**Product**
A walking electronic dinosaur toy: a tyrannosaurus that walks forward on two legs, moves its head, arms, jaw and tail, roars, and lights its eyes and mouth.

**Who it is for**
- Children from three years, indoors, on hard floors and short carpet.
- Sold by an online toy brand. Parents judge it by size and movement, and send it back if it arrives broken or stops when a child grabs it.

**Goals**
- One button starts and stops everything.
- All the movements run together while it walks.
- It arrives ready to play, after cells are fitted.

**Targets**
- Volume: 200,000 a year.
- Length 350 to 460 mm; at most 170 mm wide and 260 mm high.
- At most 600 g with cells.
- Walks at 50 mm/s or more on a hard floor.
- Runs at 4.5 V on AA cells (IEC LR6, up to 14.5 x 50.5 mm). The drive takes no more than 2 W in normal walking.
- At least one hour of walking on fresh cells.

**Handling and safety**
- Any moving part may be held or forced while it runs, without harm to toy or child.
- A 90 N pull on anything a child can grip frees no small part.
- Cells are reached only with a tool, and the fastener stays with the cover.
- Survives parcel handling and falls from a table.
- Meets EN 71-1 and IEC 62115.

**Price**
A low to middle priced toy. Cost matters a great deal, in pieces and in minutes of assembly.

**Maker**
A general toy factory with its own moulding, toolroom, decoration and hand assembly. Its usual suppliers cover metal parts, springs, electronics, motors, textiles and packaging.

## Design

**Walking without falling over**

The brief asks for two legs, a big animal and a low price. I start with the feet, because they decide everything else.

Real steps, with one foot in the air, need the weight over the other foot. The weight hangs on the midline, and two soles that swing past each other cannot both reach it. My feet stop about 5 mm short. Driven wheels in the feet would be stable, but power would have to pass through a swinging hip. So both feet stay on the floor and shuffle. Each has two rollers that turn only forwards: the foot going back grips, the other rolls on.

The legs are rigid, 102 mm from hip to ankle. A crank pin, 5 mm off an axis that lies 26.6 mm from the hip, runs in a slot in each leg and swings it asin(5/26.6) = 10.9 degrees each way. The two pins are half a turn apart. One turn moves the toy 4 x 102 x sin 10.9 = 77 mm.

With rigid ankles the soles would tilt by the same 10.9 degrees, and one roller of each pair would lift 35 x sin 10.9 = 6.6 mm. Free ankles would let the body topple. An acetal link inside each leg, from torso to foot, makes a parallelogram that keeps sole and body level. I estimate the centre of mass about 30 mm ahead of the ankles, so the rollers stand 12 and 47 mm ahead of them.

**One motor for every movement**

Separate motors would each need a reducer, leads and a driver. All the movements can share one rhythm, so one crankshaft works them all:

- Arms: a 3.3 mm lobe and a rod turn a 15.9 mm lever, 12 degrees each way.
- Head and tail: an eccentric slides one yoke 3.3 mm each way, and its pegs, 15.65 mm from the pivots, give 12 degrees.
- Jaw: a second eccentric tips a rocker that opens the mouth about 25 degrees.

I budget 0.12 N m at the crank for walking. That is 0.12/0.005 = 24 N on a pin and, at the weaker mid-swing, 24 x 21.6/102 = 5.1 N at the foot. This equals the toy's weight, so the tyres slip before the drive runs short.

The motor is a bought 130-size, 9,600 rpm at 4.5 V and 4.4 mN m at stall. Four 10:36 spur stages give 168:1. About 4.1 V reaches the motor, so the crank turns at some 52 rpm. At 65% efficiency, walking takes 0.12/(168 x 0.65) = 1.1 mN m, a quarter of stall. A worm drive at perhaps 35% would need 3.4 mN m at a 0.2 N m overload, close to stall, and would waste the cells.

**Letting a child win**

A held leg must not strip gears. The output gear drives through six sloped dogs, held in by a 16 N spring, and slides aside at about 0.2 N m. The last stage then carries 0.2/0.0108 = 18.5 N on its teeth, so it has module 0.6 where the others have 0.5. Spring and slope alone give only 16 x tan 35 x 7.1 = 80 N mm. Friction supplies the rest, so I expect anything from 0.17 to 0.28 N m. The last stage's teeth then carry up to 26 N, a root stress still to be worked out.

At 0.2 N m a leg held at mid-swing puts 40 N on its pin, about 16 mm outside the middle of the journal. That bends the 3 mm hexagon steel shaft with 640 N mm, about 230 MPa, or 320 MPa at the clutch's upper limit; drawn 11SMnPb30 yields near 400 MPa. If the leg is forced harder, or held near the end of its swing, the crank's disc meets a cup in the torso after 0.3 mm.

The other limbs have their own releases. The arm levers click round at about 0.07 N m. The head and tail forks ride off a ridge at 0.05 to 0.07 N m, which limits the load on each of the yoke's pegs to 70/15.65 = 4.5 N. These releases also help in the parcel.

A jaw driven both ways would bite: 0.2 N m on a 3.3 mm throw comes to about 11 N at the chin. So the drive only opens the mouth. A spring of 1.5 N on a 15 mm arm shuts it, with at most 0.3 N at the chin. If the mouth is held shut, the rocker's thin leaf bends instead.

**Skin, works and moulds**

At 200,000 a year, moulding pays for all the plastic pieces, and the scales and creases cost nothing per toy. The shells are ABS, mostly 1.8 mm thick, split so that each half leaves a simple mould. Slides free the knobs along the spine. Solid knobs, up to about 6 mm thick, set the cooling time. Gears and links are acetal, with a nylon output gear against its acetal pinion. The tyres are TPE, the lenses and tongue polycarbonate. The crankshaft is sawn from hexagon bar, and the cell contacts are stamped.

Each leg turns on a 9 mm journal. A second stud, 17.5 mm below, runs in a slot, so a sideways push at the foot meets two holds.

**Power and leads**

Three AA cells lie side by side in the belly, in a bay 43.6 mm wide for 3 x 14.5 mm. A latching switch on the spine works a MOSFET, so it carries almost no current. A resettable fuse and a diode guard against a short circuit and reversed cells.

On half-spent cells the motor may stall near 0.28 N m, the clutch's upper limit, and a stalled motor overheats. So the motor needs a MOSFET of its own, worked by the sound chip, which is to read the current from a 0.1 ohm resistor at the cost of about 1% of the motor's voltage. After 2 s without a break above 0.6 A it is to rest the motor for 8 s, then try again. None of this is in the model yet. Walking takes 0.46 A, and such a stall over 0.7 A. Even 1 A at 4.1 V then averages 4.1 x 2/10 = 0.8 W, about what the motor loses as heat in walking. A leg held for long may bring on the rest too, but the toy walks on by itself.

Motor, speaker, switch, LEDs and cells each plug into one board on the gearbox. The leads to the head pass the neck with slack, and the tongue's pair loops past the jaw hinge. Legs, arms and tail need none.

**Assembly and service**

The gearbox is built first, on its right half: rocker, crankshaft, clutch, gears, neck and tail posts. Then come the cover, the board and the left-hand links. The head closes round the neck post. Legs and arms are screwed to each torso half from inside. Works, tray, speaker and switch go into the right half, and the left half closes over them with five screws. The cells and door follow, and the tail snaps on last. The owner opens only the battery door, whose screw stays in it.

**Check against the brief**

- One button, all movements together, only cells to fit: met, with one switch, one crankshaft and a toy that leaves the factory whole.
- AA cells of the largest size: met on the drawing, with 43.8 mm at mid-cell for 43.5 across and 50.8 mm for 50.5 along; the tray's moulding tolerance must stay within that 0.3 mm.
- Size: met, 415 long, about 146 wide and 235 mm high.
- Mass: 520 g with cells by estimate; to be weighed.
- Speed: to be tested. With fresh cells the ratchet can lose 3.5 mm a step, which leaves (38.4 - 3.5) x 2 x 0.86 = 60 mm/s. Grip on carpet is to be tested.
- Drive power: 0.46 A x 4.1 V = 1.9 W at the motor by estimate, but 0.46 x 4.5 = 2.1 W from the cells, which misses 2 W. The motor needs a winding that takes under 0.44 A; to be tested.
- One hour's walking: the toy draws about 0.6 A, so I expect two hours; to be tested.
- Held limbs: to be tested, above all the clutch. The toy cannot be released until the board can rest the motor, and a leg held on half-spent cells has shown that it does so in time. Gaps that could catch a finger are still to be measured.
- 90 N pull: to be tested. The eyes have a shoulder behind the shell. The tongue's hidden eye, 4.2 x 1.8 mm at its narrowest, sees 12 MPa in tension; the bending in its ring must be added. The tail comes off at about 25 N, but is far too large to swallow.
- Cell access: met, one captive screw.
- Falls and parcel: to be tested. The belly wall thins to about 1 mm beside the knees.
- Standards: to be tested.
- Cost: not costed; pieces and assembly minutes must be priced before release.

I accept some weak spots. Play of 0.12 mm at each end of the 10 mm link offset lets the body droop up to about 1.4 degrees. The jaw's leaf costs some 3 degrees of opening. After a leg has been held for long, the toy may stand still for up to 8 s before it walks on, and a parent may take that for a fault. This one stays open, as parents send back a toy that stops when grabbed: the motor's heating must allow a shorter rest, or the buyer must agree to 8 s, and neither is settled yet.

One need of hand assembly is missed. The speaker and LED plugs are alike, an LED plugged into the speaker's socket would be spoilt, and only the colours of the leads guard against it. A speaker plug that fits no LED's socket, and its place on the board, have still to be worked out, and the model doesn't have them.

design.py (build123d, millimetres) builds the pieces and their assembly, and ends with product, the parts list, where each made piece names the folder of its shop programs. Its other words: bodies: what moves as one, the first standing still; joins: how the copies of a body hold; joints: a tree, each at 0 in the pose drawn; holds_by: the pair that keeps a setting, or hand, or load; stops: copies that meet at the end of a range; loops: pins that close a linkage; couples: gears, screws, belts and cables; followers: pushed along until they touch; rolls: how it runs on the floor; springs: their two ends; cables: drawn only; order: each copy with the way it comes from, and how far; show: about six seconds of the product at work; along: threaded on before the wire is fixed; yearly: how many are made in a year; spec: the ratings, loads, sizes and flows of such a product; turn: leaves its place by turning; drives: what moves each axis. Part 1 of 4:

FILE: design.py
"""Walking tyrannosaurus toy: one motor shuffles the legs and swings the arms, head, jaw and tail.

It faces -y, and its left side is +x. Pieces that are moulded across the body lie on their side:
their X, Y and Z are the toy's y, z and x, so a place on them reads (fore and aft, height).
"""

import math
from bisect import bisect
from functools import cache
from itertools import accumulate, pairwise, product as crossed

from build123d import *


# ---------------------------------------------------------------- moulding and screws
WALL = 1.8
DRAFT = 1.5
PIN_DRAFT, LEAST_DRAFT = 0.7, 0.55
SINK = 0.5  # lofts begin this far behind their parting, and are trimmed to it
PLAY, SNUG = 0.2, 0.12  # on the diameter of moulded pivots, and of those whose play would open a mesh or tip the body
LEAD_IN = 0.5
GATE_SUNK = 0.5  # below a face that runs past another piece
BOSS_D, PILOT_D, CLEAR_D, WELL_D, TUBE_D = 5.4, 2.1, 2.8, 5.6, 8  # for 2.6 tapping screws
WASHER_D, LIMB_WASHER_D, LIMB_PILOT_D = 9, 12, 2.4  # flanges of the screws that keep pivots in: 2.6 in the works, 3 in the limbs
SPIGOT, WELL_FLOOR, PILOT_DEEP = 1.2, 3, 15  # a boss nests this deep in the tube opposite

# ---------------------------------------------------------------- axes, as (y, z)
HIP, ANKLE = (13, 127), (13, 25)
LINK_OFFSET = (-10, 6)  # from hip and ankle to the ends of the parallel link
SHOULDER = (-70, 131)
NECK_Y, TAIL_Y = -68, 40
JAW_HINGE, JAW_OPEN = (-106, 187), 30
CRANK = (-12, 118)
LEG_X, ARM_X = 36, 37.5  # seams of the legs and arms

# ---------------------------------------------------------------- torso
# y, belly, back, half width, fullness below and above (2 is an ellipse)
TORSO_ROWS = [(-92, 131, 163, 19, 2.2, 2.2), (-84, 123, 173, 27, 2.2, 2.3), (-70, 113, 182, 32, 2.2, 2.4), (-55, 102, 184, 35, 2.2, 2.4),
              (-41, 91, 183, 36, 2.4, 2.4), (-30, 82, 180, 36, 3.4, 2.5), (-10, 79, 174, 36.5, 3.6, 2.7), (10, 79, 165, 37, 3.6, 3),
              (28, 81, 157, 35.5, 3.6, 2.9), (40, 87, 150, 31, 2.6, 2.5), (54, 91, 143, 26, 2.1, 2.1)]
# swellings and hollows: path, half width, height
TORSO_RELIEF = [([(-69, 134), (-66, 145)], 15, 7), ([(-42, 148), (-40, 132), (-37, 119)], 13, 3), ([(-54, 120), (-46, 117), (-37, 113)], 5.5, 2),
                ([(-44, 166), (-53, 156), (-54, 140), (-55, 126)], 5, -1.8), ([(-24, 160), (-25, 144)], 6, -1)]
# the belly is drawn in where the knee swings past it: zone, half width there, and how far from the zone it has swelled out again
TORSO_WAIST = ([(-46, 70), (-38, 96), (-34, 104), (-20, 104), (-20, 70)], 25.5, 9)
# the grain: y, size of the scales or pitch of the creases, depth of the creases, and how far their lower ends trail forward
TORSO_GRAIN = [(-92, 4.5, 0.6, 0), (-72, 4.2, 0.6, 2), (-55, 4.2, 0.55, 5), (-35, 3.8, 0.5, 6), (-10, 3.8, 0.45, 3), (30, 4, 0.45, 0), (54, 4, 0.45, 0)]
TORSO_FIELD = [(-76, 1), (-69, 0.76), (-60, 0.64), (-50, 0.69), (-36, 0.7), (-26, 0.62), (-17, 0.57), (0, 0.65), (14, 0.72), (30, 0.62), (42, 0.6), (49, 0.8), (52, 1)]  # y, share
COLLAR = [(-42, 194), (-48, 183), (-60, 177), (-72, 166), (-82, 152), (-87, 138), (-86, 122)]
TAIL_RIM = [(51, 82), (50, 100), (48, 120), (47, 140), (46, 156)]
HIP_ARCH = [(-24, 76), (-29, 94), (-32, 105), (-31.5, 114), (-23, 128), (-11, 141), (0, 148), (11, 150.5), (24, 146), (33, 134), (37, 120), (37, 105), (33, 91), (27, 76)]
HIP_FLOOR = 25.5
SHOULDER_ARCH = [(-88, 108), (-83, 121), (-81, 131), (-78, 138), (-70, 141.5), (-62, 138.5), (-59, 130), (-59, 119), (-58, 106)]
SHOULDER_FLOOR = 29.5
BELLY_Z = 86  # the flat that the battery door lies on
SOUND_SLIT = (-40, 2.4, 11)  # y, width, half length
# knobs, row by row: share of the way from belly to spine, then (y, length, root radius)
TORSO_KNOBS = [(1, [(-42, 5.5, 4.2), (-32, 7, 4.8), (-9, 6.5, 4.3), (0, 6.5, 4.2), (9, 6.5, 4), (18, 6.5, 3.9), (26.5, 6.5, 3.7), (34.5, 6, 3.5), (41.5, 5.5, 3.2)]),
               (0.915, [(-45, 6, 3.5), (-34, 6.5, 3.5), (-24, 6.5, 3.5), (-14, 6.5, 3.5), (-4.5, 6, 3.4), (4.5, 6, 3.3), (13.5, 6, 3.2), (22, 5.5, 3.1), (30.5, 5.5, 3), (38, 5, 2.8)]),
               (0.78, [(-49, 6.5, 3.7), (-35, 6.5, 3.8), (-25, 6.5, 3.7), (-15, 6, 3.6), (-4, 5.5, 3.4), (7, 5, 3.1)])]
TORSO_SLIDE = ([(-55.5, 170.5), (39.5, 135)], 16, 22)  # the knobs on the spine stand free above this line and so far from the seam; they lean back so many degrees
TORSO_WARTS = [(-39, 152, 2.8), (-34, 142, 3), (-43, 141, 3.2), (-36, 128, 2.2), (-48, 127, 1.8)]  # y, z, radius
TORSO_STUDS = [(-58, 167, 2.4, 2.8), (-52, 161, 2.2, 2.6), (-63, 161, 1.8, 2.4)]  # warts among the scales: y, z, length, radius
SHOULDER_FOLDS = ((13, 16.2, 19.4), 38, 134)  # radii about the shoulder, from and to degrees
SCALE_HEIGHT, CREASE_LIP = 0.5, 0.22  # a crease rises over this share of its pitch, and falls over the rest
KNOB_VALLEY, KNOB_FLUTE, KNOB_RISE, KNOB_TIP = (0.7, 0.3), (0.99, 0.52), (0.5, 0.95), 0.13  # shares of a knob's radius between and on its flutes, at shares of its length, and at its tip

# ---------------------------------------------------------------- head
# y, throat, crown, half width, fullness below and above, shift of the widest line
HEAD_ROWS = [(-188.5, 189, 191, 1, 2.2, 2.1, 0), (-186, 176, 200.5, 7.5, 2.5, 2.1, -0.1), (-181, 171, 206, 13, 2.7, 2.1, -0.2), (-173, 169, 210.5, 18, 2.9, 2.15, -0.25),
             (-160, 168, 214, 22.5, 3, 2.2, -0.25), (-145, 166, 220, 24.5, 3, 2.3, -0.25), (-136, 163, 224, 25.8, 2.9, 2.35, -0.2), (-128, 159, 225.3, 27, 2.8, 2.5, -0.15), (-111, 149, 226, 28.5, 2.5, 2.6, -0.05),
             (-98, 141, 224, 27, 2.3, 2.5, 0.05), (-84, 130.5, 215, 24.5, 2.2, 2.3, 0.1), (-70, 127, 201, 22.3, 2.1, 2.1, 0), (-58, 134, 188, 17.3, 2, 2, 0), (-46, 150, 176, 10, 2, 2, 0)]
HEAD_RELIEF = [([(-139, 210), (-131, 210)], 13, -4), ([(-148, 203), (-143, 199), (-133, 197), (-122, 201), (-118, 211), (-119, 219)], 6, 3.2),
               ([(-164, 201), (-156, 202)], 7.5, -2.4), ([(-175, 203), (-166, 207.5), (-153, 210)], 4.5, 2.6), ([(-180, 198)], 8, 1.5),
               ([(-176, 186), (-165, 185), (-150, 191), (-128, 188), (-117, 195)], 5, 1.3), ([(-104, 205), (-96, 185), (-98, 172)], 9, 1),
               ([(-114, 219), (-109, 215), (-108, 208), (-112, 202)], 4, 1.6)]
HEAD_GRAIN = [(-188.5, 2.2, 0, 0), (-187.8, 2.4, 0.4, 0), (-184, 2.6, 0.5, 0), (-176, 2.9, 0.5, 2), (-155, 2.9, 0.45, 4), (-130, 3.3, 0.45, 2), (-105, 3.8, 0.5, 0), (-80, 3.8, 0.55, 12), (-60, 4, 0.5, 10), (-46, 5, 0.3, 0)]
HEAD_FIELD = [(-179, 1), (-174, 0.83), (-167, 0.68), (-158, 0.6), (-148, 0.5), (-135, 0.46), (-120, 0.52), (-108, 0.53), (-96, 0.5), (-80, 0.52), (-66, 0.62), (-57, 0.8), (-53, 1)]
UPPER_LIP = [(-200, 186), (-190, 184), (-182, 182), (-172, 180.5), (-162, 181), (-155, 184), (-149, 187.5), (-141, 186.5), (-132, 185), (-125, 184.5), (-119, 187.5)]
CHEEK_EDGE = [(-114, 192), (-112, 184), (-110.5, 175), (-110, 165), (-109.5, 155), (-108.5, 142)]
NECK_EDGE = [(-80, 122), (-78, 140), (-71, 154), (-61, 166), (-50, 173), (-40, 176)]  # inside the collar
# the hood over each eye: y, z, half thickness, and where it begins and ends across the head
BROW = [(-155, 209.5, 1, 10, 13), (-151, 212.7, 2.6, 8, 15.5), (-146, 216.8, 3.1, 7, 18.5), (-141, 221.1, 3.3, 6, 24.5), (-135, 223.6, 3, 6, 27.5), (-128, 224, 2.6, 6, 28),
        (-123.5, 223.3, 2.3, 7, 27.5), (-121, 222, 2, 8, 25.5), (-120, 221.2, 0.8, 10, 21)]
BROW_PITCH, BROW_CREASE, BROW_LIP = 2.6, 0.35, 0.5  # its lip lies this share of its half thickness above its middle
# knobs along its crest and its lip: y, z, x, length, radius
BROW_KNOBS = [(-151, 212, 12, 7.5, 2.9), (-146, 216, 12.5, 8, 3), (-141, 220.5, 13, 7.5, 3.1), (-135.5, 223.5, 14, 6.5, 3), (-130, 224.5, 13, 4.8, 2.3),
              (-139, 223.5, 20.5, 4, 1.7), (-134.5, 224.8, 23, 4, 1.8), (-130, 225, 23.5, 3.8, 1.8), (-125.5, 224.4, 23.5, 3.4, 1.7)]
# its hollow, open to the skull: y, top, and how far it reaches at its top and 8 below
BROW_ROOM = [(-148.5, 214.5, 5, 13), (-145, 217.3, 15.5, 16.6), (-141, 219.8, 16.4, 16.8), (-137, 221.5, 16.4, 16.8), (-133, 222.5, 13.9, 14),
             (-129, 223, 13.8, 13), (-126, 223.1, 14.3, 14.6), (-123, 223.2, 15.4, 17), (-118, 223.3, 16.6, 19), (-112, 222.5, 8, 20)]
EYE, EYE_D, EYE_SEAT, EYE_TOP = (-137.5, 211), 9.4, 18, 22.8
EYE_LIDS = [(12.2, 11), (9.8, 18.2), (8.6, 19.6), (8.2, 19.2), (7.2, 20.5), (6.8, 20.1), (5.5, 21.2)]  # radius, x
NOSTRIL, NOSTRIL_SIZE, NOSTRIL_SLANT = (-181, 198), (3.9, 2.2), 50
HEAD_KNOBS = [(1, [(-171.5, 7, 3.3), (-165, 7, 3.3), (-158, 8, 3.8), (-143, 10.8, 7.4), (-130.5, 7, 5.2), (-120, 8.8, 5.6), (-109, 9, 5.6), (-99, 8.5, 5.2), (-91, 8.5, 4.8),
                   (-84, 9, 4.6), (-78, 8.5, 4.2), (-72, 8, 3.9), (-66.5, 7.5, 3.6), (-61, 7, 3.2)]),
              (0.845, [(-119, 10.5, 4.5)]), (0.88, [(-110, 6.5, 3.8), (-101, 6.5, 3.8), (-92.5, 7, 3.7), (-84.5, 6.5, 3.5), (-77.5, 6.5, 3.3), (-70.5, 6, 3), (-64, 5, 2.7)]),
              (0.77, [(-102, 5.5, 3.2), (-93, 6, 3.4), (-85, 5.5, 3.2), (-77, 5, 3)]), (0.68, [(-102, 4.5, 3), (-92, 4.5, 3), (-80, 4, 2.6)])]
HEAD_SLIDE = ([(-178.5, 203.5), (-174, 205), (-166, 208.3), (-156, 210.5), (-114, 218), (-84, 198), (-59.5, 178)], 17, 20)
HEAD_STUDS = [(-103, 187, 2.3, 2.8), (-87, 182, 1.8, 2.6), (-80, 174, 2.2, 2.4), (-113, 197, 1.6, 2), (-165, 199, 1.4, 1.6)]
HEAD_WARTS = [(-102, 175, 2), (-94, 160, 2), (-174, 186, 1.2), (-163, 188, 1.2), (-88, 150, 1.5)]
ORBIT = (-133, 209, 11.5)  # the hollow round the eye, with folds that run out from the lids: y, z, radius

# ---------------------------------------------------------------- jaw, drawn shut about its hinge
# y, half width, depth under the lip, fullness
JAW_ROWS = [(-77, 1, 3, 2.4), (-75, 6.5, 11, 2.4), (-70, 11, 16, 2.5), (-62, 14, 19.5, 2.6), (-52, 16.1, 24, 2.6), (-42, 18.7, 28.5, 2.5), (-30, 22, 28.5, 2.4), (-18, 23.5, 29, 2.3), (-2, 23.5, 36, 2.2)]
LOWER_LIP = [(-90, -14), (-78, -15), (-70, -15.5), (-61, -12), (-51, -4), (-42, 1), (-32, 1), (-20, -1), (-10, 1), (0, 2), (10, 2)]
JAW_END = -4.6
JAW_WRINKLES = [(-70, -58, 3.8, 0.25, 0), (-56, -38, 3.8, 0.1, 0), (-38, -8, 3.8, 0.25, 0)]
JAW_WARTS = [(0.17, -66), (0.19, -54), (0.2, -43), (0.19, -30), (0.09, -27), (0.14, -17), (0.1, -11)]  # on each side: share of the way round, y
LIP_ROWS = [(-77.8, 1, 3, 2.4), (-75.8, 7.3, 6, 2.4), (-70, 11.8, 6, 2.5), (-62, 14.8, 6, 2.6), (-52, 16.4, 7, 2.6), (-42, 18.9, 7, 2.5), (-30, 22.7, 6, 2.4), (-20, 21, 6, 2.4)]  # the bead along the lip

# ---------------------------------------------------------------- legs
# z, front, back, outer and inner thickness, fullness
LEG_ROWS = [(12.5, 14, 16, 3, 3, 2.6), (15, 9, 21, 12, 11, 2.8), (22, 3, 24, 14.5, 13, 3), (32, -4, 25.5, 11.5, 10.5, 3), (40, -4, 28.5, 10.5, 10, 3), (47, -4, 31, 10.5, 10, 2.7), (55, -11, 28, 11.5, 10, 2.4),
            (65, -25, 20.5, 12.5, 10.5, 2.3), (76, -31.5, 11.5, 11, 10.5, 2.3), (90, -27.5, 21, 13, 12, 2.3), (105, -26.5, 30.5, 14.5, 13, 2.3), (120, -21, 33, 13.5, 13, 2.2),
            (135, -11.5, 28.5, 10, 11, 2.2), (144, -2, 21, 6, 7, 2.1), (148.5, 9, 11, 1, 1, 2)]
LEG_RELIEF = [([(-22, 78), (-20, 72)], 10, 2), ([(-8, 80), (6, 76)], 7, -1.5), ([(2, 66), (16, 54)], 10, 1.5), ([(23, 44)], 7, 1.5)]
LEG_GRAIN = [(12.5, 2.5, 0, 0), (17, 4.4, 0.6, 0), (46, 4.4, 0.6, 0), (56, 4, 0.35, 0), (68, 4, 0.6, 0), (80, 4.2, 0.6, 0), (90, 4.6, 0.1, 0), (140, 4.4, 0, 0), (148.5, 1.5, 0, 0)]
LEG_FIELD = [(42, 1), (49, 0.62), (57, 0.36), (66, 0.3), (76, 0.32), (90, 0.2), (120, 0.17), (138, 0.2), (144, 0.4), (146.5, 1)]  # z, share of the way from front to back
LEG_STUDS = [(y, z, 0.85 * r, r) for y, z, r in ((10, 135, 3.4), (19, 131, 3.4), (2, 126, 3.2), (12, 124, 3.6), (24, 121, 3.6), (-7, 116, 3.2), (5, 114, 3.4), (17, 112, 3.6), (25, 108, 3),
                                                 (-3, 104, 3.4), (9, 101, 3.4), (18, 98, 3), (2, 91, 3.2))]
DEW_TOE = [(20, 56, 1, 8), (20.5, 52, 3.2, 12.4), (21, 46, 4, 15), (21, 40, 4.5, 17), (21, 35, 4.9, 18.4)]  # y, z, half width, reach
DEW_CLAW = [(21, 36, 3.1, 16.4), (21, 32, 3.2, 16.8), (20.5, 28.5, 2.5, 16.8), (19.6, 26, 1.4, 16.4), (18.8, 24.5, 0.6, 15.4)]

# ---------------------------------------------------------------- arms, about the shoulder, the left one raised
# front and back edge, thickness
ARM_ROWS = [((-1, 9.4), (1, 9.4), 1), ((-7, 6), (7, 6), 6), ((-9.6, -1), (9.2, -1), 8.4), ((-9, -6.5), (7.2, -7.5), 7.4), ((-8, -10.5), (4.2, -12), 5.8), ((-10.6, -15.5), (3.2, -18), 6.8),
            ((-11.2, -19.5), (1.6, -24), 6.5), ((-10.8, -22.6), (-0.4, -29), 5.4), ((-12.4, -23.4), (-3.6, -35), 6), ((-17, -22.8), (-14.5, -35.4), 6.8), ((-23, -23.6), (-22.5, -33.6), 5.5),
            ((-29, -24.4), (-29.5, -31.4), 4.1), ((-36, -21.4), (-38, -31.6), 5.5), ((-42, -20), (-44, -30), 4.6), ((-45, -23.5), (-45.5, -25.5), 1)]
ARM_GRAIN = [(0, 1.6, 0, 0), (4, 2.4, 0.35, 0), (60, 2.4, 0.35, 0), (78, 1.6, 0, 0)]
ARM_FIELD = [(7, 1), (10, 0.5), (24, 0.35), (36, 0.42), (44, 1)]  # way along the arm, share
WRIST_Y, KNUCKLE_Y = -41, -46  # the fingers lean apart from the wrist, and leave the hand at the knuckle
# lean, then (reach from the wrist, z, radius)
INNER_FINGER = (33, [(2, -25.6, 2.7), (-3.5, -23.2, 2.9), (-9, -18.4, 2.8), (-14, -13, 2.9), (-20, -13.5, 2.7), (-23.2, -19, 2.5), (-22.4, -24.6, 2), (-18.5, -28.2, 1)])
OUTER_FINGER = (17, [(2, -27, 2.7), (-4, -26, 2.9), (-10.6, -26.5, 2.9), (-14.6, -31, 2.7), (-13.6, -36.8, 2.3), (-8.2, -40.6, 1)])

# ---------------------------------------------------------------- feet: x outward from the leg's seam
SOLE_Z = 1.5
# y, inner and outer edge, height, fullness
FOOT_ROWS = [(-48, 1, 3, 1, 2), (-45, -20, 25, 6, 3), (-38, -25, 30, 10, 3), (-24, -26, 28.5, 17, 2.4), (-12, -26, 26.5, 25, 1.8), (-3, -25.5, 25, 31, 1.55), (10, -25, 23.5, 32, 1.5),
             (20, -22, 21, 32, 1.5), (27, -15, 14.5, 27, 1.6), (31.5, -1, 1, 2, 2)]
# from the claw's tip to the ankle: x, y, half width, height
TOES = [[(-23, -61, 1, 1.5), (-22.6, -57, 5.2, 9), (-22, -51, 8, 14.5), (-21, -44, 9.4, 17.5), (-18, -30, 10, 19.5), (-14, -16, 9.5, 22), (-8, -3, 7, 23)],
        [(4, -64.5, 1, 1.5), (4, -60, 5.6, 10), (4, -54, 8.6, 16), (3.8, -46, 10, 19.5), (3, -32, 10.5, 22), (2, -17, 10, 26), (1, -4, 7.5, 28)],
        [(30.5, -58.5, 1, 1.5), (30, -54.5, 5.2, 9), (29, -48.5, 8, 14.5), (27, -42, 9.4, 17.5), (22.5, -28, 10, 19.5), (16.5, -14, 9.5, 22), (9, -1, 7, 23)]]
CLAW_LENGTH, CLAW_FLUTES, SCUTE_PITCH, SCUTE_STEP = 16, (8, 0.2), 5, 0.8  # flutes: count and depth
FOOT_WARTS = [(0.12, 10.5), (0.05, 12.5), (0.09, 17), (0.08, 23)]
INSTEP_WRINKLES = [(-14, 10, 4, 0.3, 0)]
# the strap that slopes from the instep into the shin: z, front, back, half width
TENDON = [(17, -20, -1.5, 6.4), (24, -18.4, -1.7, 6), (29, -13.6, -1.8, 5), (35, -9.4, -2, 4.2), (40, -6.8, -2.6, 3.9), (43, -4.7, -2.9, 3.7)]
TENDON_ROOM = [(17, -14, -3.4, 2.7), (28, -11.8, -3.7, 2.4), (37, -6.2, -4.2, 1.9)]
TENDON_FACE = [(-1, 1.3), (-0.72, 0.3), (-0.38, 0.5), (0, 0), (0.38, 0.5), (0.72, 0.3), (1, 1.3)]  # its flutes: share of the half width, and depth
ANKLE_SOCKET = [(-8, 46), (-6.6, 33), (-3, 25), (3.4, 17.4), (9, 12.9), (16, 11.3), (22.5, 14), (26.4, 21)]  # y, z

# ---------------------------------------------------------------- tail
# y, half width, half height
TAIL_ROWS = [(38, 22, 22), (48, 23, 23), (68, 20.5, 21), (100, 16, 17), (130, 12.6, 14), (160, 10.4, 12), (185, 8.8, 10.6), (206, 6.8, 9), (220, 4.8, 6.6), (226, 1.4, 1.8)]
TAIL_SEAM = [(20, 118), (48, 118), (70, 112), (100, 107), (130, 110), (160, 120), (185, 132), (206, 145), (226, 160), (250, 180)]  # y, z
TAIL_RING_PITCH, TAIL_RING_STEP = 4.2, 0.35
TAIL_CUT = [(30, 85), (49, 85), (42, 118), (43, 150), (30, 150)]  # its mouth, inside the torso
# rows of knobs: share of the way from side to side over the top, then (y, length, root radius)
TAIL_KNOBS = [(0.5, [(55 + 11 * k, 5 - 0.4 * k, 3.4 - 0.15 * k) for k in range(7)]), (0.36, [(60 + 12 * k, 3.2 - 0.2 * k, 2.4 - 0.1 * k) for k in range(5)])]
TAIL_SPIKES = [(0.5, [(176, 8, 4), (189.5, 8, 3.9), (203, 7.5, 3.6), (215, 6, 3)]), (0, [(178, 6, 3.6), (191.5, 5.5, 3.4), (205, 4.5, 3)])]
TAIL_WARTS = [(0.16, 75), (0.2, 100), (0.16, 125), (0.18, 150)]
TAIL_BULKHEADS, TAIL_PLUG = (54, 68, 88), (110.6, 120.4, 4)  # y; the plug's bottom, top and width
TAIL_RIB = (12, 3)  # across the plug: width and thickness
TAIL_PINS = [(7, 104), (-4, 142), (0, 190)]

# ---------------------------------------------------------------- inside the shells
TORSO_SCREWS = [(-40, 173), (-4, 164), (25, 151), (39.5, 96.5), (-37.4, 111.2)]
HIP_D, SHOULDER_D, HIP_COLLAR_X, SHOULDER_COLLAR_X = 9, 9, 18.8, 26.2
STUD, STUD_D, STUD_RIM_X = (HIP[0], HIP[1] - 17.5), 6, 22.9  # a second hold on each leg, in a slot under the hip
END_FLOAT = 0.12  # of a leg, under its pads and under its screws
BUTTON_Y, BUTTON_D, SWITCH_Z, SWITCH_SIZE, BUTTON_TRAVEL = -19, 8.6, 160, 8.5, 2
SPEAKER_AT, SPEAKER_TILT, SPEAKER_D, SPEAKER_RIM = (-44.5, 103.5), -38, 27, 2.6
HEAD_SCREWS = [((-79, 158), 2), ((-86, 145), 2), ((-168, 200), 1.25), ((-110, 213), 0)]  # place, half the thickness of what the boss holds
HEAD_PILOT_DEEP = 12  # keeps the core pins stiff
PALATE_Z, PALATE_END, PLATE = 193, -108, 1.6
LEG_FLAT, LEG_SCREWS = 9.8, [(-18, 81), (20, 104), (15, 56)]
LINK_Z, LINK_THICK, LINK_BROAD, LINK_RIB = 0.9, 3.2, 6.4, (2.4, 4.2)  # the rib's width and height
LINK_PEG_D, HIP_PEG_D, HIP_PEG_ROOT_D = 4.5, 6.2, 8
FIN_X, FIN = (-0.5, 3), [(-3, 9), (-3, 35), (4, 36), (9, 33.5), (15.5, 30), (17.4, 26), (17.7, 9)]
ARM_WALL, ARM_FLAT = 1.6, 7.5
ARM_SCREWS, ARM_SEATS, ARM_SCREW_LONG = [(-4.5, -24), (-37, -26)], [1.4, 2.6], 6.5  # 2.2 screws, and the wall under their heads
FOOT_SCREWS, SOLE_THICK = [(-17, -30), (22, -28), (0, 23)], 1.5
ROLLERS, ROLLER_D, ROLLER_WIDTH, RATCHET_TEETH, PAWL_BACK = [(2, -34), (2, 1)], 11, 12, 10, 8.5
PAWL_LIFT = 14  # degrees, to its stop; a tooth lifts it 6
JAW_SCREWS, JAW_BOSS_Z, TEETH_SCREW = [(0, -10), (0, -21)], -17, (0, -66)

# ---------------------------------------------------------------- teeth and tongue
UPPER_ARCH = [(0, -183.6), (5, -182), (10.3, -177), (14.4, -169.5), (17.5, -160), (20.2, -148)]
UPPER_TIPS = [176, 174, 174.5, 174, 173, 173, 174, 177, 181]  # z, from the front
LOWER_ARCH = [(0, -72.4), (4, -71), (7.6, -66.5), (10.2, -59), (12.5, -50), (14.7, -41), (16.7, -33)]
LOWER_TIPS = [-8.5, -8, -6.5, -3.5, 0, 3, 4.6, 5, 4.6]
TOOTH_WIDE, TOOTH_THICK = 5.4, 2.8
GUM = [(-90, -19), (-63, -19), (-52, -9), (-43, -3), (0, -3)]  # underside of the lower teeth's plate
TONGUE_ROWS = [(-74, 1, 0.6), (-71, 5.5, 3), (-64, 8, 4.4), (-54, 9.2, 5), (-42, 10.5, 5.4), (-33, 10, 5), (-30, 2, 2)]  # y, half width, height
TONGUE_WRINKLES = [(-71, -43, 4.5, 0.15, 0)]
TONGUE_LINE = [(-85, -6), (-74, -5.6), (-58, -3), (-44, -1.4), (-20, -1.4)]
TONGUE_PEGS, TONGUE_LED = [(-3.5, -38), (3.5, -38)], (0, -53, -11.5)
TANG_WIDE, TANG_ROOT, TANG_EYE_D = 13, -32.8, 8.8  # the tongue's tang starts at that y
CHEEK_X, CHEEK_WEB = 18.3, [(-29.5, 0), (-28, 16), (-20, 13), (-10, 7), (0, 4.5), (4, 3), (4, 0)]
JAW_PAD_ROOT, JAW_PAD_SLOPE, JAW_PAD_LENGTH, JAW_PAD_WIDE = (3, -1), -25, 29, 14
WIRE_CLIP = (11, -2, -5)

# ---------------------------------------------------------------- gearbox and links
PINION_TEETH, WHEEL_TEETH, PINION_SHIFT, WHEEL_SHIFT, BACKLASH = 10, 36, 0.3, -0.25, 0.06
MODULE, FINAL_MODULE = 0.5, 0.6  # the last stage, which bears the most, has coarser teeth
RATIO = WHEEL_TEETH / PINION_TEETH
TRAIN = [(13.85, 0), (11.55, 35), (11.55, 120), (11.55, 90)]  # centres and the way from each shaft to the next, from crank to motor
WHEEL_THICK, PINION_LONG, FINAL_PINION_LONG, GEAR_FACES = 2.5, 6.5, 8, [4.4, 7.6, 10.8]  # x of the compound wheels' outer faces
OUTPUT_THICK, OUTPUT_WEB, MOTOR_X, AXLE_D, HEX, HEX_GRIP = 4, 2.6, 5.3, 2, 3, 0.09  # the hexagon bar is drawn to h9, and its holes are so much smaller
CASE_IN, CASE_OUT, CASE_ROOM, FLANGE = 12.5, 14, 10.8, 1.8
CASE_OUTLINE = [(-66, 134), (-58, 134), (-48, 122), (-45, 115.8), (-33, 115.8), (-31, 113.5), (-20, 112), (15, 113), (30, 111), (33, 116), (38, 116), (38, 132), (34.5, 132), (30, 136), (15, 141),
                (0, 149), (-26, 152), (-26, 165), (-45, 165), (-58, 152), (-66, 152)]
CASE_SCREWS, CASE_PEGS, CASE_BOSS_X = [(-57, 140), (-30, 131), (29, 128), (-30, 118)], [(-47, 128), (24, 134)], 8.6
GUIDES, GUIDE_D, GUIDE_TIP = [(-40, 120), (27, 117)], 4, 23.6
POST_D, BARREL_D, NECK_BARREL, TAIL_BARREL, POST_COLLAR = 6, 9.6, (134, 152), (116, 132), 2.4
CRANK_RADIUS, CRANK_PIN_D, CRANK_PIN_ROOT_D, THROW = 5, 6, 8, 3.3
JOURNAL_D, ECCENTRIC_D, LOBE_D, DISC_D = 7.3, 14, 12.6, 21
YOKE_X, ROD_X, LINK_WIDE = 14.3, 17.45, 2.7  # inner faces of the yoke and of the arm rods, and their thickness
ECCENTRIC_X, CRANK_X, SHAFT_END, CRANK_FACE, CRANK_PIN_TIP = 10.6, 17.3, 21.9, 22.3, 31.3
HUB_KEY, TIMING_PEG, TIMING_PEG_D = 1.2, (0, -4.8), 2  # a key times each eccentric to the clutch bush, and a peg each crank to its eccentric
ROD_REST_REACH, ROD_REST_GAP = 41, 7.2
FORK_THICK, FORK_WIDE, FORK_PEG_D, FORK_STUB_D = 3.5, 9, 4, 5.4
RIDGE_HIGH, RIDGE_SLOPE, FORK_SPRING_FITTED = 1.4, 35, 6
LEVER_LENGTH, LEVER_X, LEVER_THICK, LEVER_HUB_D, LEVER_PIN_D, KEY_FLATS = 15.9, 23.1, 2.8, 12.6, 4, 8.2
ROCKER, ROCKER_TAIL, ROCKER_TAIL_TURN, ROCKER_X, ROCKER_NOSE_D, ROCKER_TOUCH = (-41, 151), 27, -10, -2.2, 4.4, 25
ROCKER_WIDE, ROCKER_PIN_D, ROCKER_BLADE = 9, 5, (2.5, 1.2)  # the blade's thickness at the hub and at the nose
JAW_SPRING_PEG, JAW_SPRING_HOOK, JAW_SPRING_X, SPRING_PEG_D = (-88.5, 158.5), 12, 9.6, 2.2  # on the right
SPRING_PEG_TIP = JAW_SPRING_X + 2.4
JAW_SPRING = {"wire": 0.3, "outer": 3.5, "active_coils": 25, "free_length": 14}  # twice the jaw's weight when shut, and 0.7 N on the rocker's leaf when open
CLUTCH_SPRING = {"wire": 0.8, "outer": 7.4, "active_coils": 2.5, "free_length": 8.2}
FORK_SPRING = {"wire": 0.7, "outer": 7.4, "active_coils": 3, "free_length": 10}
CLUTCH_X, DOGS, DOG_HIGH, DOG_SLOPE, DOG_REACH = 0.4, 6, 0.6, 35, (5.8, 8.4)  # the dogs stand so far right of the middle
SLEEVE_D, RING_THICK, BUSH_FLANGE, MOTOR_PINION_LONG = 5.4, 0.8, 1.6, 4

# ---------------------------------------------------------------- electrics
CELL_D, CELL_LONG, CELL_PITCH, CELL_Y, CELL_Z = 14.3, 50.3, 14.45, -0.5, 93.6  # IEC LR6
BAY_WIDE, BAY_LONG, BAY_TOP, TRAY_WALL, TRAY_FLANGE = 43.6, 54.6, 101.2, 1.6, 3
DOOR_SCREW, DOOR_BOSS_D, DOOR_BOSS_Z = (0, 31.6), 7, 90  # the door's boss meets the tray's at that height
DOOR_SCREW_LONG, INSERT_D, INSERT_LONG, INSERT_Z = 14, 4, 4, 94.2  # the screw's thread is as long as an insert, and is free between the door's and the tray's
PIP, CELL_FLOAT = 1.2, 0.3  # height of the plus pole; how far a cell can move toward each contact
DOOR_ROWS = [(-24, 2, 0.5), (-20, 13, 2.5), (-10, 19, 6), (5, 20.5, 9.5), (18, 18, 8), (24, 11, 4.5), (26, 2, 1)]  # y, half width, depth
STRIP, CONTACT_FINGER, CONTACT_TAB, CONTACT_BEND_R = 0.15, 6, 3, 1.2
BOARD_AT, BOARD_X, BOARD_SIZE, BOARD_THICK = (-41.5, 156), 5.4, (32, 23), 1.2
BOARD_SCREW, BOARD_PEG, BOARD_RESTS, WIRE_D = (0.6, -0.6), (-13.4, -9), [(13.6, 5), (7, -8.6)], 0.9
# JST sockets: pitch, length, depth, height, height with the plug, how far the body's middle lies off the pins, and the number of pins
JST = {"EH": (2.5, 7.5, 3.8, 6, 8.1, 0.3, 2), "PH": (2, 5.9, 4.5, 6, 8, 0.55, 2), "ZH": (1.5, 4.5, 3.5, 4.5, 5.6, 0.45, 2), "ZH3": (1.5, 6, 3.5, 4.5, 5.6, 0.45, 3)}
SOCKET_HOLE_D = {"EH": 1, "PH": 0.74, "ZH": 0.74, "ZH3": 0.74}
# series, and place from the board's middle; cells, motor and switch each have a plug that fits no other socket
SOCKETS = {"cells": ("EH", (11.2, -7.8)), "motor": ("PH", (12, 8.6)), "switch": ("ZH3", (5, 8.8)), "speaker": ("ZH", (-2.2, -8.4)),
           "tongue": ("ZH", (-12.5, 8.8)), "left eye": ("ZH", (-6.9, 8.8)), "right eye": ("ZH", (-1.3, 8.8))}
LEAD_CLIPS, CLIP_GAP, CLIP_HIGH = [((-35, 126.5), 0), ((-35, 138), 0), ((-19, 147), 90)], 1.7, 4  # on the gearbox: place and turn


# ================================================================ shapes that many pieces use
def polar(at, length, angle):
    return (at[0] + length * math.cos(math.radians(angle)), at[1] + length * math.sin(math.radians(angle)))


def bearing(a, b):
    return math.degrees(math.atan2(b[1] - a[1], b[0] - a[0]))


def shifted(at, by):
    return (at[0] + by[0], at[1] + by[1])


def post(at, d, tip, root, draft=PIN_DRAFT):
    """A round boss or core pin along Z, d across at its tip and wider toward its root."""
    grown = abs(root - tip) * math.tan(math.radians(draft))
    plane = Plane((*at, tip), x_dir=(0.6, 0.8, 0), z_dir=(0, 0, root - tip))
    return Solid.make_cone(d / 2, d / 2 + grown, abs(root - tip), plane) if draft else Solid.make_cylinder(d / 2, abs(root - tip), plane)


def peg(at, d, root, tip):
    """A peg, or the pin that forms a hole: d across at its root, with the least draft."""
    return post(at, d, root, tip, -LEAST_DRAFT)


def tube(at, d, bore, tip, root, deep=None):
    """A hollow boss."""
    way = math.copysign(1, root - tip)
    return post(at, d, tip, root) - peg(at, bore, tip - way * 0.1, tip + way * deep if deep else root + way * 0.1)


def mouth(at, d, face, way, lead=LEAD_IN):
    """The funnel of a hole that runs that way along Z from a face."""
    return post(at, d - 0.4, face + way * (lead + 0.2), face - way * 0.1, 45)


def nosed(pin, tip, lead=LEAD_IN):
    """A round pin with a chamfer on its end at that height."""
    return pin.chamfer(lead, None, [min(pin.edges().filter_by(GeomType.CIRCLE), key=lambda edge: abs(edge.arc_center.Z - tip))])


def outline(corners, z=0, grow=0):
    """A closed wire. A list among the corners is a smooth curve through its points, on to the next corner."""
    runs = [c if isinstance(c, list) else [c] for c in corners]
    points = [Vector(*p, z) for run in runs for p in run]
    hand = math.copysign(1, sum(a.X * b.Y - a.Y * b.X for a, b in pairwise(points + points[:1])))
    outward = [Vector(b.Y - a.Y, a.X - b.X).normalized() * hand for a, b in pairwise(points + points[:1])]
    moved = [p + (outward[k - 1] + outward[k]) * (grow / (1 + outward[k - 1].dot(outward[k]))) for k, p in enumerate(points)]
    along = [0, *accumulate((b - a).length for a, b in pairwise(points + points[:1]))]
    moved.append(moved[0])
    return Wire([Edge.make_spline(moved[a:b + 1], parameters=along[a:b + 1]) if b - a > 1 else Edge.make_line(moved[a], moved[b])
                 for a, b in pairwise([0, *accumulate(map(len, runs))])])


def curve(points):
    """Corners for a smooth curve that ends at its last point."""
    return [list(points[:-1]), points[-1]]


def prism(corners, tip, root, grow=0, draft=DRAFT):
    """An outline drawn along Z with draft: wider toward its root."""
    return Solid.make_loft([outline(corners, tip, grow), outline(corners, root, grow + abs(root - tip) * math.tan(math.radians(draft)))], ruled=True)


def oblong(x0, x1, y0, y1):
    return [(x0, y0), (x1, y0), (x1, y1), (x0, y1)]


def block(x0, x1, y0, y1, z0, z1):
    return Solid.make_box(x1 - x0, y1 - y0, z1 - z0, Plane((x0, y0, z0)))


def across(corners, x0, x1, grow=0):
    """An outline in (y, z), drawn straight along X."""
    return Solid.extrude(Plane.YZ.offset(x0) * Face(outline(corners, 0, grow)), (x1 - x0, 0, 0))


def glide(stations, rows):
    """A smooth curve through rows of numbers, which never overshoots them."""
    steps = [b - a for a, b in pairwise(stations)]
    rates = [[(v - u) / h for u, v in zip(a, b)] for (a, b), h in zip(pairwise(rows), steps)]
    slopes = [rates[0], *([3 * (g + h) * p * q / ((2 * h + g) * q + (h + 2 * g) * p) if p * q > 0 else 0 for p, q in zip(a, b)]
                          for (a, b), (g, h) in zip(pairwise(rates), pairwise(steps))), rates[-1]]

    def at(s):
        k = min(max(bisect(stations, s) - 1, 0), len(steps) - 1)
        t, h = (s - stations[k]) / steps[k], steps[k]
        return [(1 + 2 * t) * (1 - t) ** 2 * a + t * (1 - t) ** 2 * h * p + t * t * (3 - 2 * t) * b + t * t * (t - 1) * h * q
                for a, b, p, q in zip(rows[k], rows[k + 1], slopes[k], slopes[k + 1])]
    return at


def level(line):
    """The height of a seam given as (y, z) points, at any y."""
    heights = glide([y for y, _ in line], [[z] for _, z in line])
    return lambda y: heights(y)[0]


def under(line, side=-1, shift=0, reach=120):
    """All that lies below a seam (side 1: above it)."""
    height, (first, _), (last, _) = level(line), line[0], line[-1]
    seam = [(y, height(y) + shift) for y in (first + (last - first) * k / 60 for k in range(61))]
    far = seam[0][1] + side * reach
    return across([*curve(seam), (last, far), (first, far)], -reach, reach)


def ease(t):
    t = min(max(t, 0), 1)
    return t * t * (3 - 2 * t)


def distance(p, path):
    """From a point to a path of straight steps."""
    nearest = math.dist(p, path[0])
    for a, b in pairwise(path):
        t = ((p[0] - a[0]) * (b[0] - a[0]) + (p[1] - a[1]) * (b[1] - a[1])) / math.dist(a, b) ** 2
        t = min(max(t, 0), 1)
        nearest = min(nearest, math.dist(p, (a[0] + t * (b[0] - a[0]), a[1] + t * (b[1] - a[1]))))
    return nearest


def within(p, corners):
    return sum((a[1] > p[1]) != (b[1] > p[1]) and p[0] < a[0] + (p[1] - a[1]) * (b[0] - a[0]) / (b[1] - a[1]) for a, b in pairwise([*corners, corners[0]])) % 2


def limb(spine, fullness=2):
    """Rows square to a spine of (x, y, half width, height)."""
    along = [0, *accumulate(math.dist(a[:2], b[:2]) for a, b in pairwise(spine))]
    turns = [bearing(spine[max(k - 1, 0)], spine[min(k + 1, len(spine) - 1)]) for k in range(len(spine))]
    return [(s, polar(p, p[2], turn + 90), polar(p, p[2], turn - 90), p[3], fullness, fullness, 0) for s, p, turn in zip(along, spine, turns)]

class Skin:
    """A sculpted half body that stands on the XY plane and draws along Z.

    A row is (station, one rim, other rim, height, fullness at each rim, shift of the crest).
    seam lifts the rim with Y, and side -1 hangs the body under it.
    """

    def __init__(self, rows, relief=(), wrinkles=(), seam=None, side=1, flutes=(0, 0), sink=SINK, waist=None):
        self.relief, self.wrinkles, self.side, self.flutes, self.sink, self.waist = relief, wrinkles, side, flutes, sink, waist
        self.lift = level(seam) if seam else lambda y: 0
        self.first, self.last = rows[0][0], rows[-1][0]
        turns = accumulate((bearing(r[1], r[2]) for r in rows), lambda a, b: a + (b - a + 180) % 360 - 180)
        self.row = cache(glide([r[0] for r in rows], [[(a[0] + b[0]) / 2, (a[1] + b[1]) / 2, turn, math.dist(a, b) ** 2 / 4, high ** 2, *shape]
                                                      for (_, a, b, high, *shape), turn in zip(rows, turns)]))

    def plain(self, s, t, swell=0):
        """The bare loft at station s, and share t of the way from rim to rim."""
        x, y, turn, half, high, full0, full1, crest = self.row(s)
        half, high = math.sqrt(half) + swell, math.sqrt(high) + swell + self.sink
        c, r = -math.cos(math.pi * t), abs(math.sin(math.pi * t))
        full = full0 + (full1 - full0) * (1 + c) / 2
        size = (abs(c) ** full + r ** full) ** (-1 / full)
        p = size * c * (1 - min(math.tan(math.radians(DRAFT)) * high / half, 0.3) * size * r)
        return Vector(*polar((x, y), half * (p + crest * (1 - p * p)), turn), high * size * r - self.sink)

    def normal(self, s, t, shape=None):
        shape, ds = shape or self.plain, 0.01
        n = (shape(min(s + ds, self.last), t) - shape(max(s - ds, self.first), t)).cross(shape(s, min(t + 0.002, 1)) - shape(s, max(t - 0.002, 0)))
        middle = (shape(s, 0) + shape(s, 1)) / 2
        return n.normalized() * math.copysign(1, n.dot(shape(s, t) - middle))

    def point(self, s, t, wall=0, swell=0, wrinkled=False):
        """The finished outside there, or the inside of a wall."""
        for start, end, pitch, depth, rim in self.wrinkles if wrinkled else ():
            fade = ease((s - start) / pitch) * ease((end - s) / pitch) * (ease(0.4 - rim * math.cos(math.pi * t)) if rim else 1)
            swell += depth * fade * math.sin(2 * math.pi * (s - start) / pitch)
        if wrinkled:
            swell += self.flutes[1] * (math.sin(math.pi * t) * math.cos(2 * math.pi * self.flutes[0] * t) - 1.4) * ease((s - self.first) / 5)
        p = self.plain(s, t, swell)
        if wall:
            p -= self.normal(s, t) * wall
            p -= Vector(0, 0, SINK * (1 - ease(p.Z / 2)))
        x, y, z = p
        z += ease(z / 12) * sum(high * (1 - min(distance((x, y), path) / wide, 1) ** 2) ** 2 for path, wide, high in self.relief)
        if self.waist:
            zone, half, run = self.waist
            over = z - (half - wall + 0.7 * swell - 0.3)
            z -= (over + math.hypot(over, 0.6)) / 2 * ease(z / 12) * (1 if within((x, y), zone) else 1 - ease(distance((x, y), zone + zone[:1]) / run))
        return Vector(x, y, self.lift(y) + self.side * z)

    def stations(self, step, start=None, end=None):
        """An even number of stations, at equal steps along the outside."""
        start, end = self.first if start is None else start, self.last if end is None else end
        fine = [start + (end - start) * (1 - math.cos(math.pi * k / 400)) / 2 for k in range(401)]
        run = [0, *accumulate(sum((self.plain(b, t) - self.plain(a, t)).length for t in (0, 0.5, 1)) / 3 for a, b in pairwise(fine))]
        count, at = max(round(run[-1] / step), 6) | 1, glide(run, [[s] for s in fine])
        return [start, *(at(run[-1] * k / count)[0] for k in range(1, count)), end]

    def section(self, s, count, flat=False, **how):
        points = [self.point(s, k / (count - 1), **how) for k in range(count)]
        if flat:
            way = Vector(*polar((0, 0), 1, self.row(s)[2] + 90))
            mean = sum(p.dot(way) for p in points) / count
            points = [p - way * (p.dot(way) - mean) for p in points]
        return Wire([Edge.make_spline(points, parameters=list(range(count))), Edge.make_line(points[-1], points[0])])

    def solid(self, step=1.2, count=25, start=None, end=None, wall=0):
        stations = self.stations(step, start, end)
        return Solid.make_loft([self.section(s, count, s in (stations[0], stations[-1]), wall=wall, wrinkled=not wall) for s in stations])

    def room(self, step=3, count=21, wall=WALL):
        return self.solid(step, count, wall=wall)

    def ringed(self, start, end, pitch, step, count=15, blunt=()):
        """Overlapping rings: each steps up, then slopes down to the next."""
        rings = [start + pitch * k for k in range(int((end - start) / pitch))]
        cuts = [(s + ds, swell) for s in rings for ds, swell in ((0, 0), (step, step))] + [(end - back, 0) for back in (*blunt, 0)]
        return Solid.make_loft([self.section(s, count, swell=swell) for s, swell in cuts], ruled=True)

    @cache
    def net(self):
        return [(tuple(self.point(s, k / 40))[:2], s, k / 40) for s in self.stations(2) for k in range(2, 39)]

    def spot(self, at):
        """The point of the outside over a place, and the way that it faces."""
        _, s, t = min(self.net(), key=lambda n: math.dist(at, n[0]))
        p, n = self.point(s, t), self.normal(s, t, self.point)
        return Vector(*at, p.Z - ((at[0] - p.X) * n.X + (at[1] - p.Y) * n.Y) / n.Z), n

    def wart(self, x, y, radius):
        root, way = self.spot((x, y))
        way = (way + Vector(0, 0, 0.6 * self.side)).normalized()
        return Solid.make_cone(radius + 0.8, 0.3 * radius, 0.7 * radius + 1.3, Plane(root - way * 1.1, z_dir=way))

    def pimples(self, places, radius=1.5):
        """Small warts on both steep sides. Each runs out into the skin toward the seam, so that it draws."""
        warts = []
        for (share, s), far in crossed(places, (0, 1)):
            p, normal = self.point(s, abs(far - share)), self.normal(s, abs(far - share), self.point)
            inward = -Vector(normal.X, normal.Y).normalized()
            middle, long = p + inward * 0.4 * radius, abs(p.Z - self.lift(p.Y)) + 2
            profile = [(0, -long), (radius + long / 50, -long), (radius, 0.3 * radius), (0.4 * radius, radius), (0, radius)]
            warts.append(Solid.revolve(facet(*(middle + inward * wide + PULL * self.side * high for wide, high in profile)), 360, Axis(middle, PULL)))
        return warts

    def fold(self, path, wide=1.3, high=1):
        """A ridge of skin along a path, which runs out at both ends."""
        sections = []
        for k, at in enumerate(path):
            turn, rise = bearing(path[max(k - 1, 0)], path[min(k + 1, len(path) - 1)]), high if 0 < k < len(path) - 1 else -0.4
            feet = [self.spot(polar(at, wide, turn + way))[0] - Vector(0, 0, 0.9) for way in (90, -90)]
            sections.append(Wire.make_polygon([feet[0], self.spot(at)[0] + Vector(0, 0, rise), feet[1]]))
        return Solid.make_loft(sections)


PULL, REACH = Vector(0, 0, 1), 300  # the way that a half shell leaves its mould, and a length that passes every piece


def facet(*corners):
    return Face(Wire.make_polygon(corners))


def fan(floor, lean):
    """What lies over a line, seen along a way that leans back. It widens that way."""
    return [*floor, polar(floor[-1], 150, 87 - lean), polar(floor[0], 150, 93 - lean)]


def draws(root, tip, ways, least):
    """Whether the pyramid from a root to a tip has so many degrees of draft along all these ways."""
    sides = [(a - tip).cross(b - tip).normalized() for a, b in pairwise(root)]
    return all(side.dot(way) > math.sin(math.radians(least)) for side in sides for way in ways)


def knob_faces(root, middle, tip, way):
    """A blunt knob that draws that way, with a flute over each side of its root. A root that does not close gives the half on one side of a seam."""
    long, axis, whole = (tip - middle).dot(way), (tip - middle).normalized(), root[0] == root[-1]

    def line(p, shares):
        end = (p - tip) * KNOB_TIP
        return [p, *(tip + (p - tip) * share + way * (long * (rise - 1 + share)) for share, rise in zip(shares, KNOB_RISE)), tip + end - way * (end.dot(axis) / way.dot(axis))]
    valleys = [line(p, KNOB_VALLEY if whole or 0 < k < len(root) - 1 else KNOB_FLUTE) for k, p in enumerate(root)]
    flutes = [Face.make_bezier_surface([a, line((a[0] + b[0]) / 2, KNOB_FLUTE), b]) for a, b in pairwise(valleys)]
    return [*flutes, facet(*(valley[-1] for valley in valleys[whole:]))]


def knob(middle, axis, long, radius, way, flutes=7):
    """A knob by itself, to be sunk into a skin."""
    plane = Plane(middle, z_dir=axis)
    root = [plane.from_local_coords(polar((0, 0), radius, 360 * k / flutes + 10)) for k in range(flutes)]
    return Solid(Shell([*knob_faces(root + root[:1], middle, middle + plane.z_dir * long, way), facet(*root)]))


def bud(middle, axis, long, radius):
    """A small knob without flutes."""
    plane = Plane(middle, z_dir=axis)
    return Solid.make_loft([Wire.make_circle(radius * share, plane.offset(long * rise)) for rise, share in ((0, 1), (0.6, 0.7), (1, 0.2))])


class Hide:
    """The grain of a skin. Scales and knobs fill a field along its second rim, and creases run from the edge of that field to its first rim."""

    SEAM, EDGE = -1, -2  # what lies beside the field

    def __init__(self, skin, grain, field=(), knobs=(), studs=(), slide=None, orbit=None):
        self.skin, self.field, self.knobs, self.studs, self.slide, self.orbit = skin, field, knobs, studs, slide, orbit
        self.grain = cache(glide([row[0] for row in grain], [row[1:] for row in grain]))
        self.edge = level(field) if field else None

    def at(self, s, t, swell=0):
        """The skin, along creases that trail and wander a little."""
        _, deep, trail = self.grain(s)
        wander = deep * math.sin(math.pi * t) ** 2 * math.sin(0.6 * s + 17 * t) * ease((s - self.skin.first) / 4) * ease((self.skin.last - s) / 4)
        return self.skin.point(s - trail * (1 + math.cos(math.pi * t)) / 2 + wander, t, swell=swell)

    def way(self, p):
        """The way that the mould leaves the skin there."""
        floor, high, lean = self.slide or ((), 0, 0)
        return Vector(*polar((0, 0), 1, 90 - lean)) if floor and p.Z < high and within((p.X, p.Y), fan(floor, lean)) else PULL

    def tip(self, s, t, long, radius):
        """A knob stands square on the skin as far as its mould allows."""
        middle, normal = self.at(s, t), self.skin.normal(s, t, self.at)
        way = self.way(middle)
        if t == 1:
            normal = Vector(normal.X, normal.Y).normalized()
            way = normal if way == PULL else way
        aside = normal - way * normal.dot(way)
        most = 0.5 * radius * normal.dot(way) / long
        axis = (way + aside * min(1 / normal.dot(way), most / max(aside.length, 0.001))).normalized()
        return middle, middle + axis * long, way

    @cache
    def cells(self):
        """The field, parted into a cell for each knob and scale: its seed (place, radius, length), and its corners, each with the neighbour that follows."""
        stations, count = self.skin.stations(0.7, self.field[0][0], self.field[-1][0])[1:-1], 64
        places = {(i, j): (s, 1 - (1 - self.edge(s)) * (1 - j / count)) for (i, s), j in crossed(enumerate(stations), range(count + 1))}
        points = {node: tuple(self.at(*place)) for node, place in places.items()}
        over = lambda y, z: places[min(points, key=lambda node: math.dist((y, z), points[node][:2]))]
        seeds = [((s, t), radius, long) for t, row in self.knobs for s, long, radius in row] + [(over(y, z), radius, long) for y, z, long, radius in self.studs]
        seeds += [(over(*self.orbit[:2]), self.orbit[2], 0)] if self.orbit else []
        fixed, middles = len(seeds), [tuple(self.at(*seed[0])) for seed in seeds]
        near = lambda s, reach: [k for k, ((station, _), radius, _) in enumerate(seeds) if abs(station - s) < radius + reach]
        for i, s in enumerate(stations):
            others = near(s, 3)
            for j in range(count + 1):
                radius = self.grain(s)[0] * (0.46 + 0.06 * math.sin(2.4 * len(seeds)))
                if all(math.dist(points[i, j], middles[k]) > radius + seeds[k][1] for k in others):
                    others.append(len(seeds))
                    seeds.append((places[i, j], radius, None))
                    middles.append(points[i, j])
        for last in (False, False, False, True):  # each scale settles in the middle of its cell
            owners, owned = {}, [[] for _ in seeds]
            for i, s in enumerate(stations):
                others = [(middles[k], seeds[k][1], k) for k in near(s, 3)]
                for j in range(count + 1):
                    owners[i, j] = min((math.dist(points[i, j], middle) - radius, k) for middle, radius, k in others)[1]
                    owned[owners[i, j]].append(places[i, j])
            for k in range(fixed, 0 if last else len(seeds)):
                seeds[k] = (tuple(sum(part) / len(part) for part in zip(*owned[k])), *seeds[k][1:])
                middles[k] = tuple(self.at(*seeds[k][0]))

        meetings = {}
        for i, j in crossed(range(-1, len(stations)), range(-1, count + 1)):
            for nodes in (((i, j), (i + 1, j), (i + 1, j + 1)), ((i, j), (i + 1, j + 1), (i, j + 1))):
                three = [owners.get(node, self.SEAM if node[1] > count else self.EDGE) for node in nodes]
                if len(set(three)) == 3:
                    a, b, c = (three * 2)[three.index(min(three)):][:3]
                    if not meetings.pop((a, c, b), None):
                        meetings[a, b, c] = [sum(part) / len(part) for part in zip(*(places[node] for node in nodes if node in places))]
        rounds = [{} for _ in seeds]
        for three, (s, t) in meetings.items():
            if self.SEAM in three:
                s, t = min(self.field[0][0], self.field[-1][0], key=lambda end: abs(end - s)) if self.EDGE in three else s, 1
            elif self.EDGE in three:
                t = self.edge(s)
            else:
                weights = [1 / seeds[k][1] for k in three]
                s, t = ((here + sum(weight * seeds[k][0][n] for weight, k in zip(weights, three)) / sum(weights)) / 2 for n, here in enumerate((s, t)))
                if sum(k < fixed for k in three) == 1:
                    (s0, t0), radius, _ = seeds[min(three)]
                    share = min(radius / math.dist(tuple(self.at(s, t)), middles[min(three)]), 1.05)
                    s, t = s0 + (s - s0) * share, t0 + (t - t0) * share
            for a, b, c in ((three * 2)[k:k + 3] for k in range(3)):
                if a >= 0:
                    rounds[a][b] = ((s, t), c)
        cells = []
        for seed, ring in zip(seeds, rounds):
            corners = [ring[self.SEAM if self.SEAM in ring else min(ring)]]
            while len(corners) < len(ring):
                corners.append(ring[corners[-1][1]])
            cells.append((seed, corners))
        return cells

    def lip(self, a, b):
        """Where the crease between two corners on the field's edge has its crest."""
        s = min(a[0], b[0]) + CREASE_LIP * abs(b[0] - a[0])
        return s, self.edge(s)

    def root(self, seed, corners):
        """The points round a cell, the first twice. They stop at the seam under a knob that stands on it."""
        points = []
        for (place, beside), (after, _) in pairwise(corners + corners[:1]):
            points.append(self.at(*place))
            if beside == self.EDGE:
                points.append(self.at(*self.lip(place, after)))
            elif beside >= 0 and None not in (seed[2], self.cells()[beside][0][2]):
                step = self.at(*after) - points[-1]
                count = math.ceil(step.length / 3)
                points += [points[-1] + step * (k / count) for k in range(1, count)]
        points += points[:1] * (seed[0][1] < 1)
        return points if sum(a.cross(b).dot(self.skin.normal(*seed[0], self.at)) for a, b in pairwise(points + points[:1])) > 0 else points[::-1]

    def cell_faces(self, seed, corners):
        """A knob, the folds round the eye, or a scale. Scales are flatter where the skin runs along the mould's pull."""
        ((s, t), radius, long), root = seed, self.root(seed, corners)
        if long:
            return knob_faces(root, *self.tip(s, t, long, radius))
        if long == 0:
            middle = self.at(s, t)
            return [facet(*side) for a, b in pairwise(root) for fold in [(a + b) * 0.42 + middle * 0.16 + PULL * 0.8] for side in ((a, b, fold), (a, fold, middle), (fold, b, middle))]
        middle = sum(root[1:], Vector()) / (len(root) - 1)
        normal = sum(((a - middle).cross(b - middle) for a, b in pairwise(root)), Vector()).normalized()
        ways = list({tuple(way): way for way in (self.way(p) for p in root)}.values())
        pull, highest = sum(ways, Vector()).normalized(), max((p - middle).dot(normal) for p in root)
        tips = (middle + (normal * (1 - share) + pull * 1.4 * share) * (size * radius) for size in (1.1, 0.7, 0.35) for share in (0, 0.25, 0.5, 0.75, 1))
        tip = next((tip for tip in tips if draws(root, tip, ways, 3)), middle + pull * 0.1)
        rise = (tip - middle).dot(normal)
        high = min(SCALE_HEIGHT, 0.65 * rise)
        if high < highest + 0.08:
            return [facet(a, b, tip) for a, b in pairwise(root)]
        top = [tip + (p - tip) * ((rise - high) / (tip - p).dot(normal)) for p in root]
        return [facet(*top[1:]), *(facet(a, b, d, c) for (a, b), (c, d) in zip(pairwise(root), pairwise(top)))]

    def grooves(self, start, end):
        """The stations of creases that run from rim to rim."""
        fine = self.skin.stations(0.5, start, end)
        run = [0, *accumulate(0.5 / self.grain(s)[0] for s in fine[1:])]
        count, at = max(round(run[-1]), 1), glide(run, [[s] for s in fine])
        return [start, *(at(run[-1] * k / count)[0] for k in range(1, count)), end]

    def creases(self, count):
        """The lines of their grooves and crests, in turn."""
        first, last = self.skin.first, self.skin.last
        if self.field:
            beside = sorted({place for _, corners in self.cells() for pair in pairwise(corners + corners[:1]) if pair[0][1] == self.EDGE for place, _ in pair})
            grooves = [*((s, 1) for s in self.grooves(first, beside[0][0])[:-1]), *beside, *((s, 1) for s in self.grooves(beside[-1][0], last)[1:])]
        else:
            beside, grooves = [], [(s, 1) for s in self.grooves(first, last)]
        steps = [self.at(b[0], a[1] / 2) - self.at(a[0], a[1] / 2) for a, b in pairwise(grooves)]
        depths = [min(self.grain(s)[1], 0.3 * step.length) * (step.length > 1) for (s, _), step in zip(grooves, steps)]
        ends = [(grooves[0], 0)]
        for (a, b), step, (deep, next_deep) in zip(pairwise(grooves), steps, pairwise(depths + [0])):
            share = 1 - CREASE_LIP if step.Z > 0.75 * step.length else CREASE_LIP  # on a steep end the lips face the other way, so that they draw
            ends += [(self.lip(a, b) if a in beside and b in beside else (a[0] + share * (b[0] - a[0]), 1), 0.6 * deep), (b, -0.4 * min(deep, next_deep))]
        meets = lambda s, end: end < 1 or (s, end) in beside
        return [Edge.make_spline([self.at(s, end * (k / count), 0 if k == count and meets(s, end) else swell) for k in range(count + 1)], parameters=list(range(count + 1))) for (s, end), swell in ends]

    def solid(self, count=20):
        lines = self.creases(count)
        faces = [Face.make_surface_from_curves(a, b) for a, b in pairwise(lines)]
        faces += [Face(Wire([line, Edge.make_line(line @ 1, line @ 0)])) for line in (lines[0], lines[-1])]
        cells = [(self.cell_faces(seed, corners), corners[-1][1] == self.SEAM) for seed, corners in self.cells()] if self.field else []
        rim = [edge for face in faces + [face for cell, on_seam in cells if on_seam for face in cell] for edge in face.edges() if abs((edge @ 0.5).Z) < 1e-7]
        return Solid(Shell([*faces, *(face for cell, _ in cells for face in cell), Face(Wire.combine(rim, 1e-6)[0])]))

    def knob_rooms(self):
        """The hollows of the large knobs on the seam. The others cannot be cored out, and are kept slim."""
        ends = [(*self.tip(s, t, long, radius)[:2], long, radius) for t, row in self.knobs for s, long, radius in row if t == 1 and radius > WALL + 2.3]
        return [Solid.make_cone(1.15 * (radius - WALL), 0.6, 0.62 * long + 6, Plane(middle - (tip - middle) * (6 / long), x_dir=(0, 0, -1), z_dir=tip - middle)) for middle, tip, long, radius in ends]


TORSO = Skin([(y, (y, low), (y, top), wide, below, above, 0) for y, low, top, wide, below, above in TORSO_ROWS], TORSO_RELIEF, sink=0, waist=TORSO_WAIST)
TORSO_HIDE = Hide(TORSO, TORSO_GRAIN, TORSO_FIELD, TORSO_KNOBS, TORSO_STUDS, TORSO_SLIDE)
HEAD = Skin([(y, (y, low), (y, top), *shape) for y, low, top, *shape in HEAD_ROWS], HEAD_RELIEF, sink=0)
HEAD_HIDE = Hide(HEAD, HEAD_GRAIN, HEAD_FIELD, HEAD_KNOBS, HEAD_STUDS, HEAD_SLIDE, ORBIT)
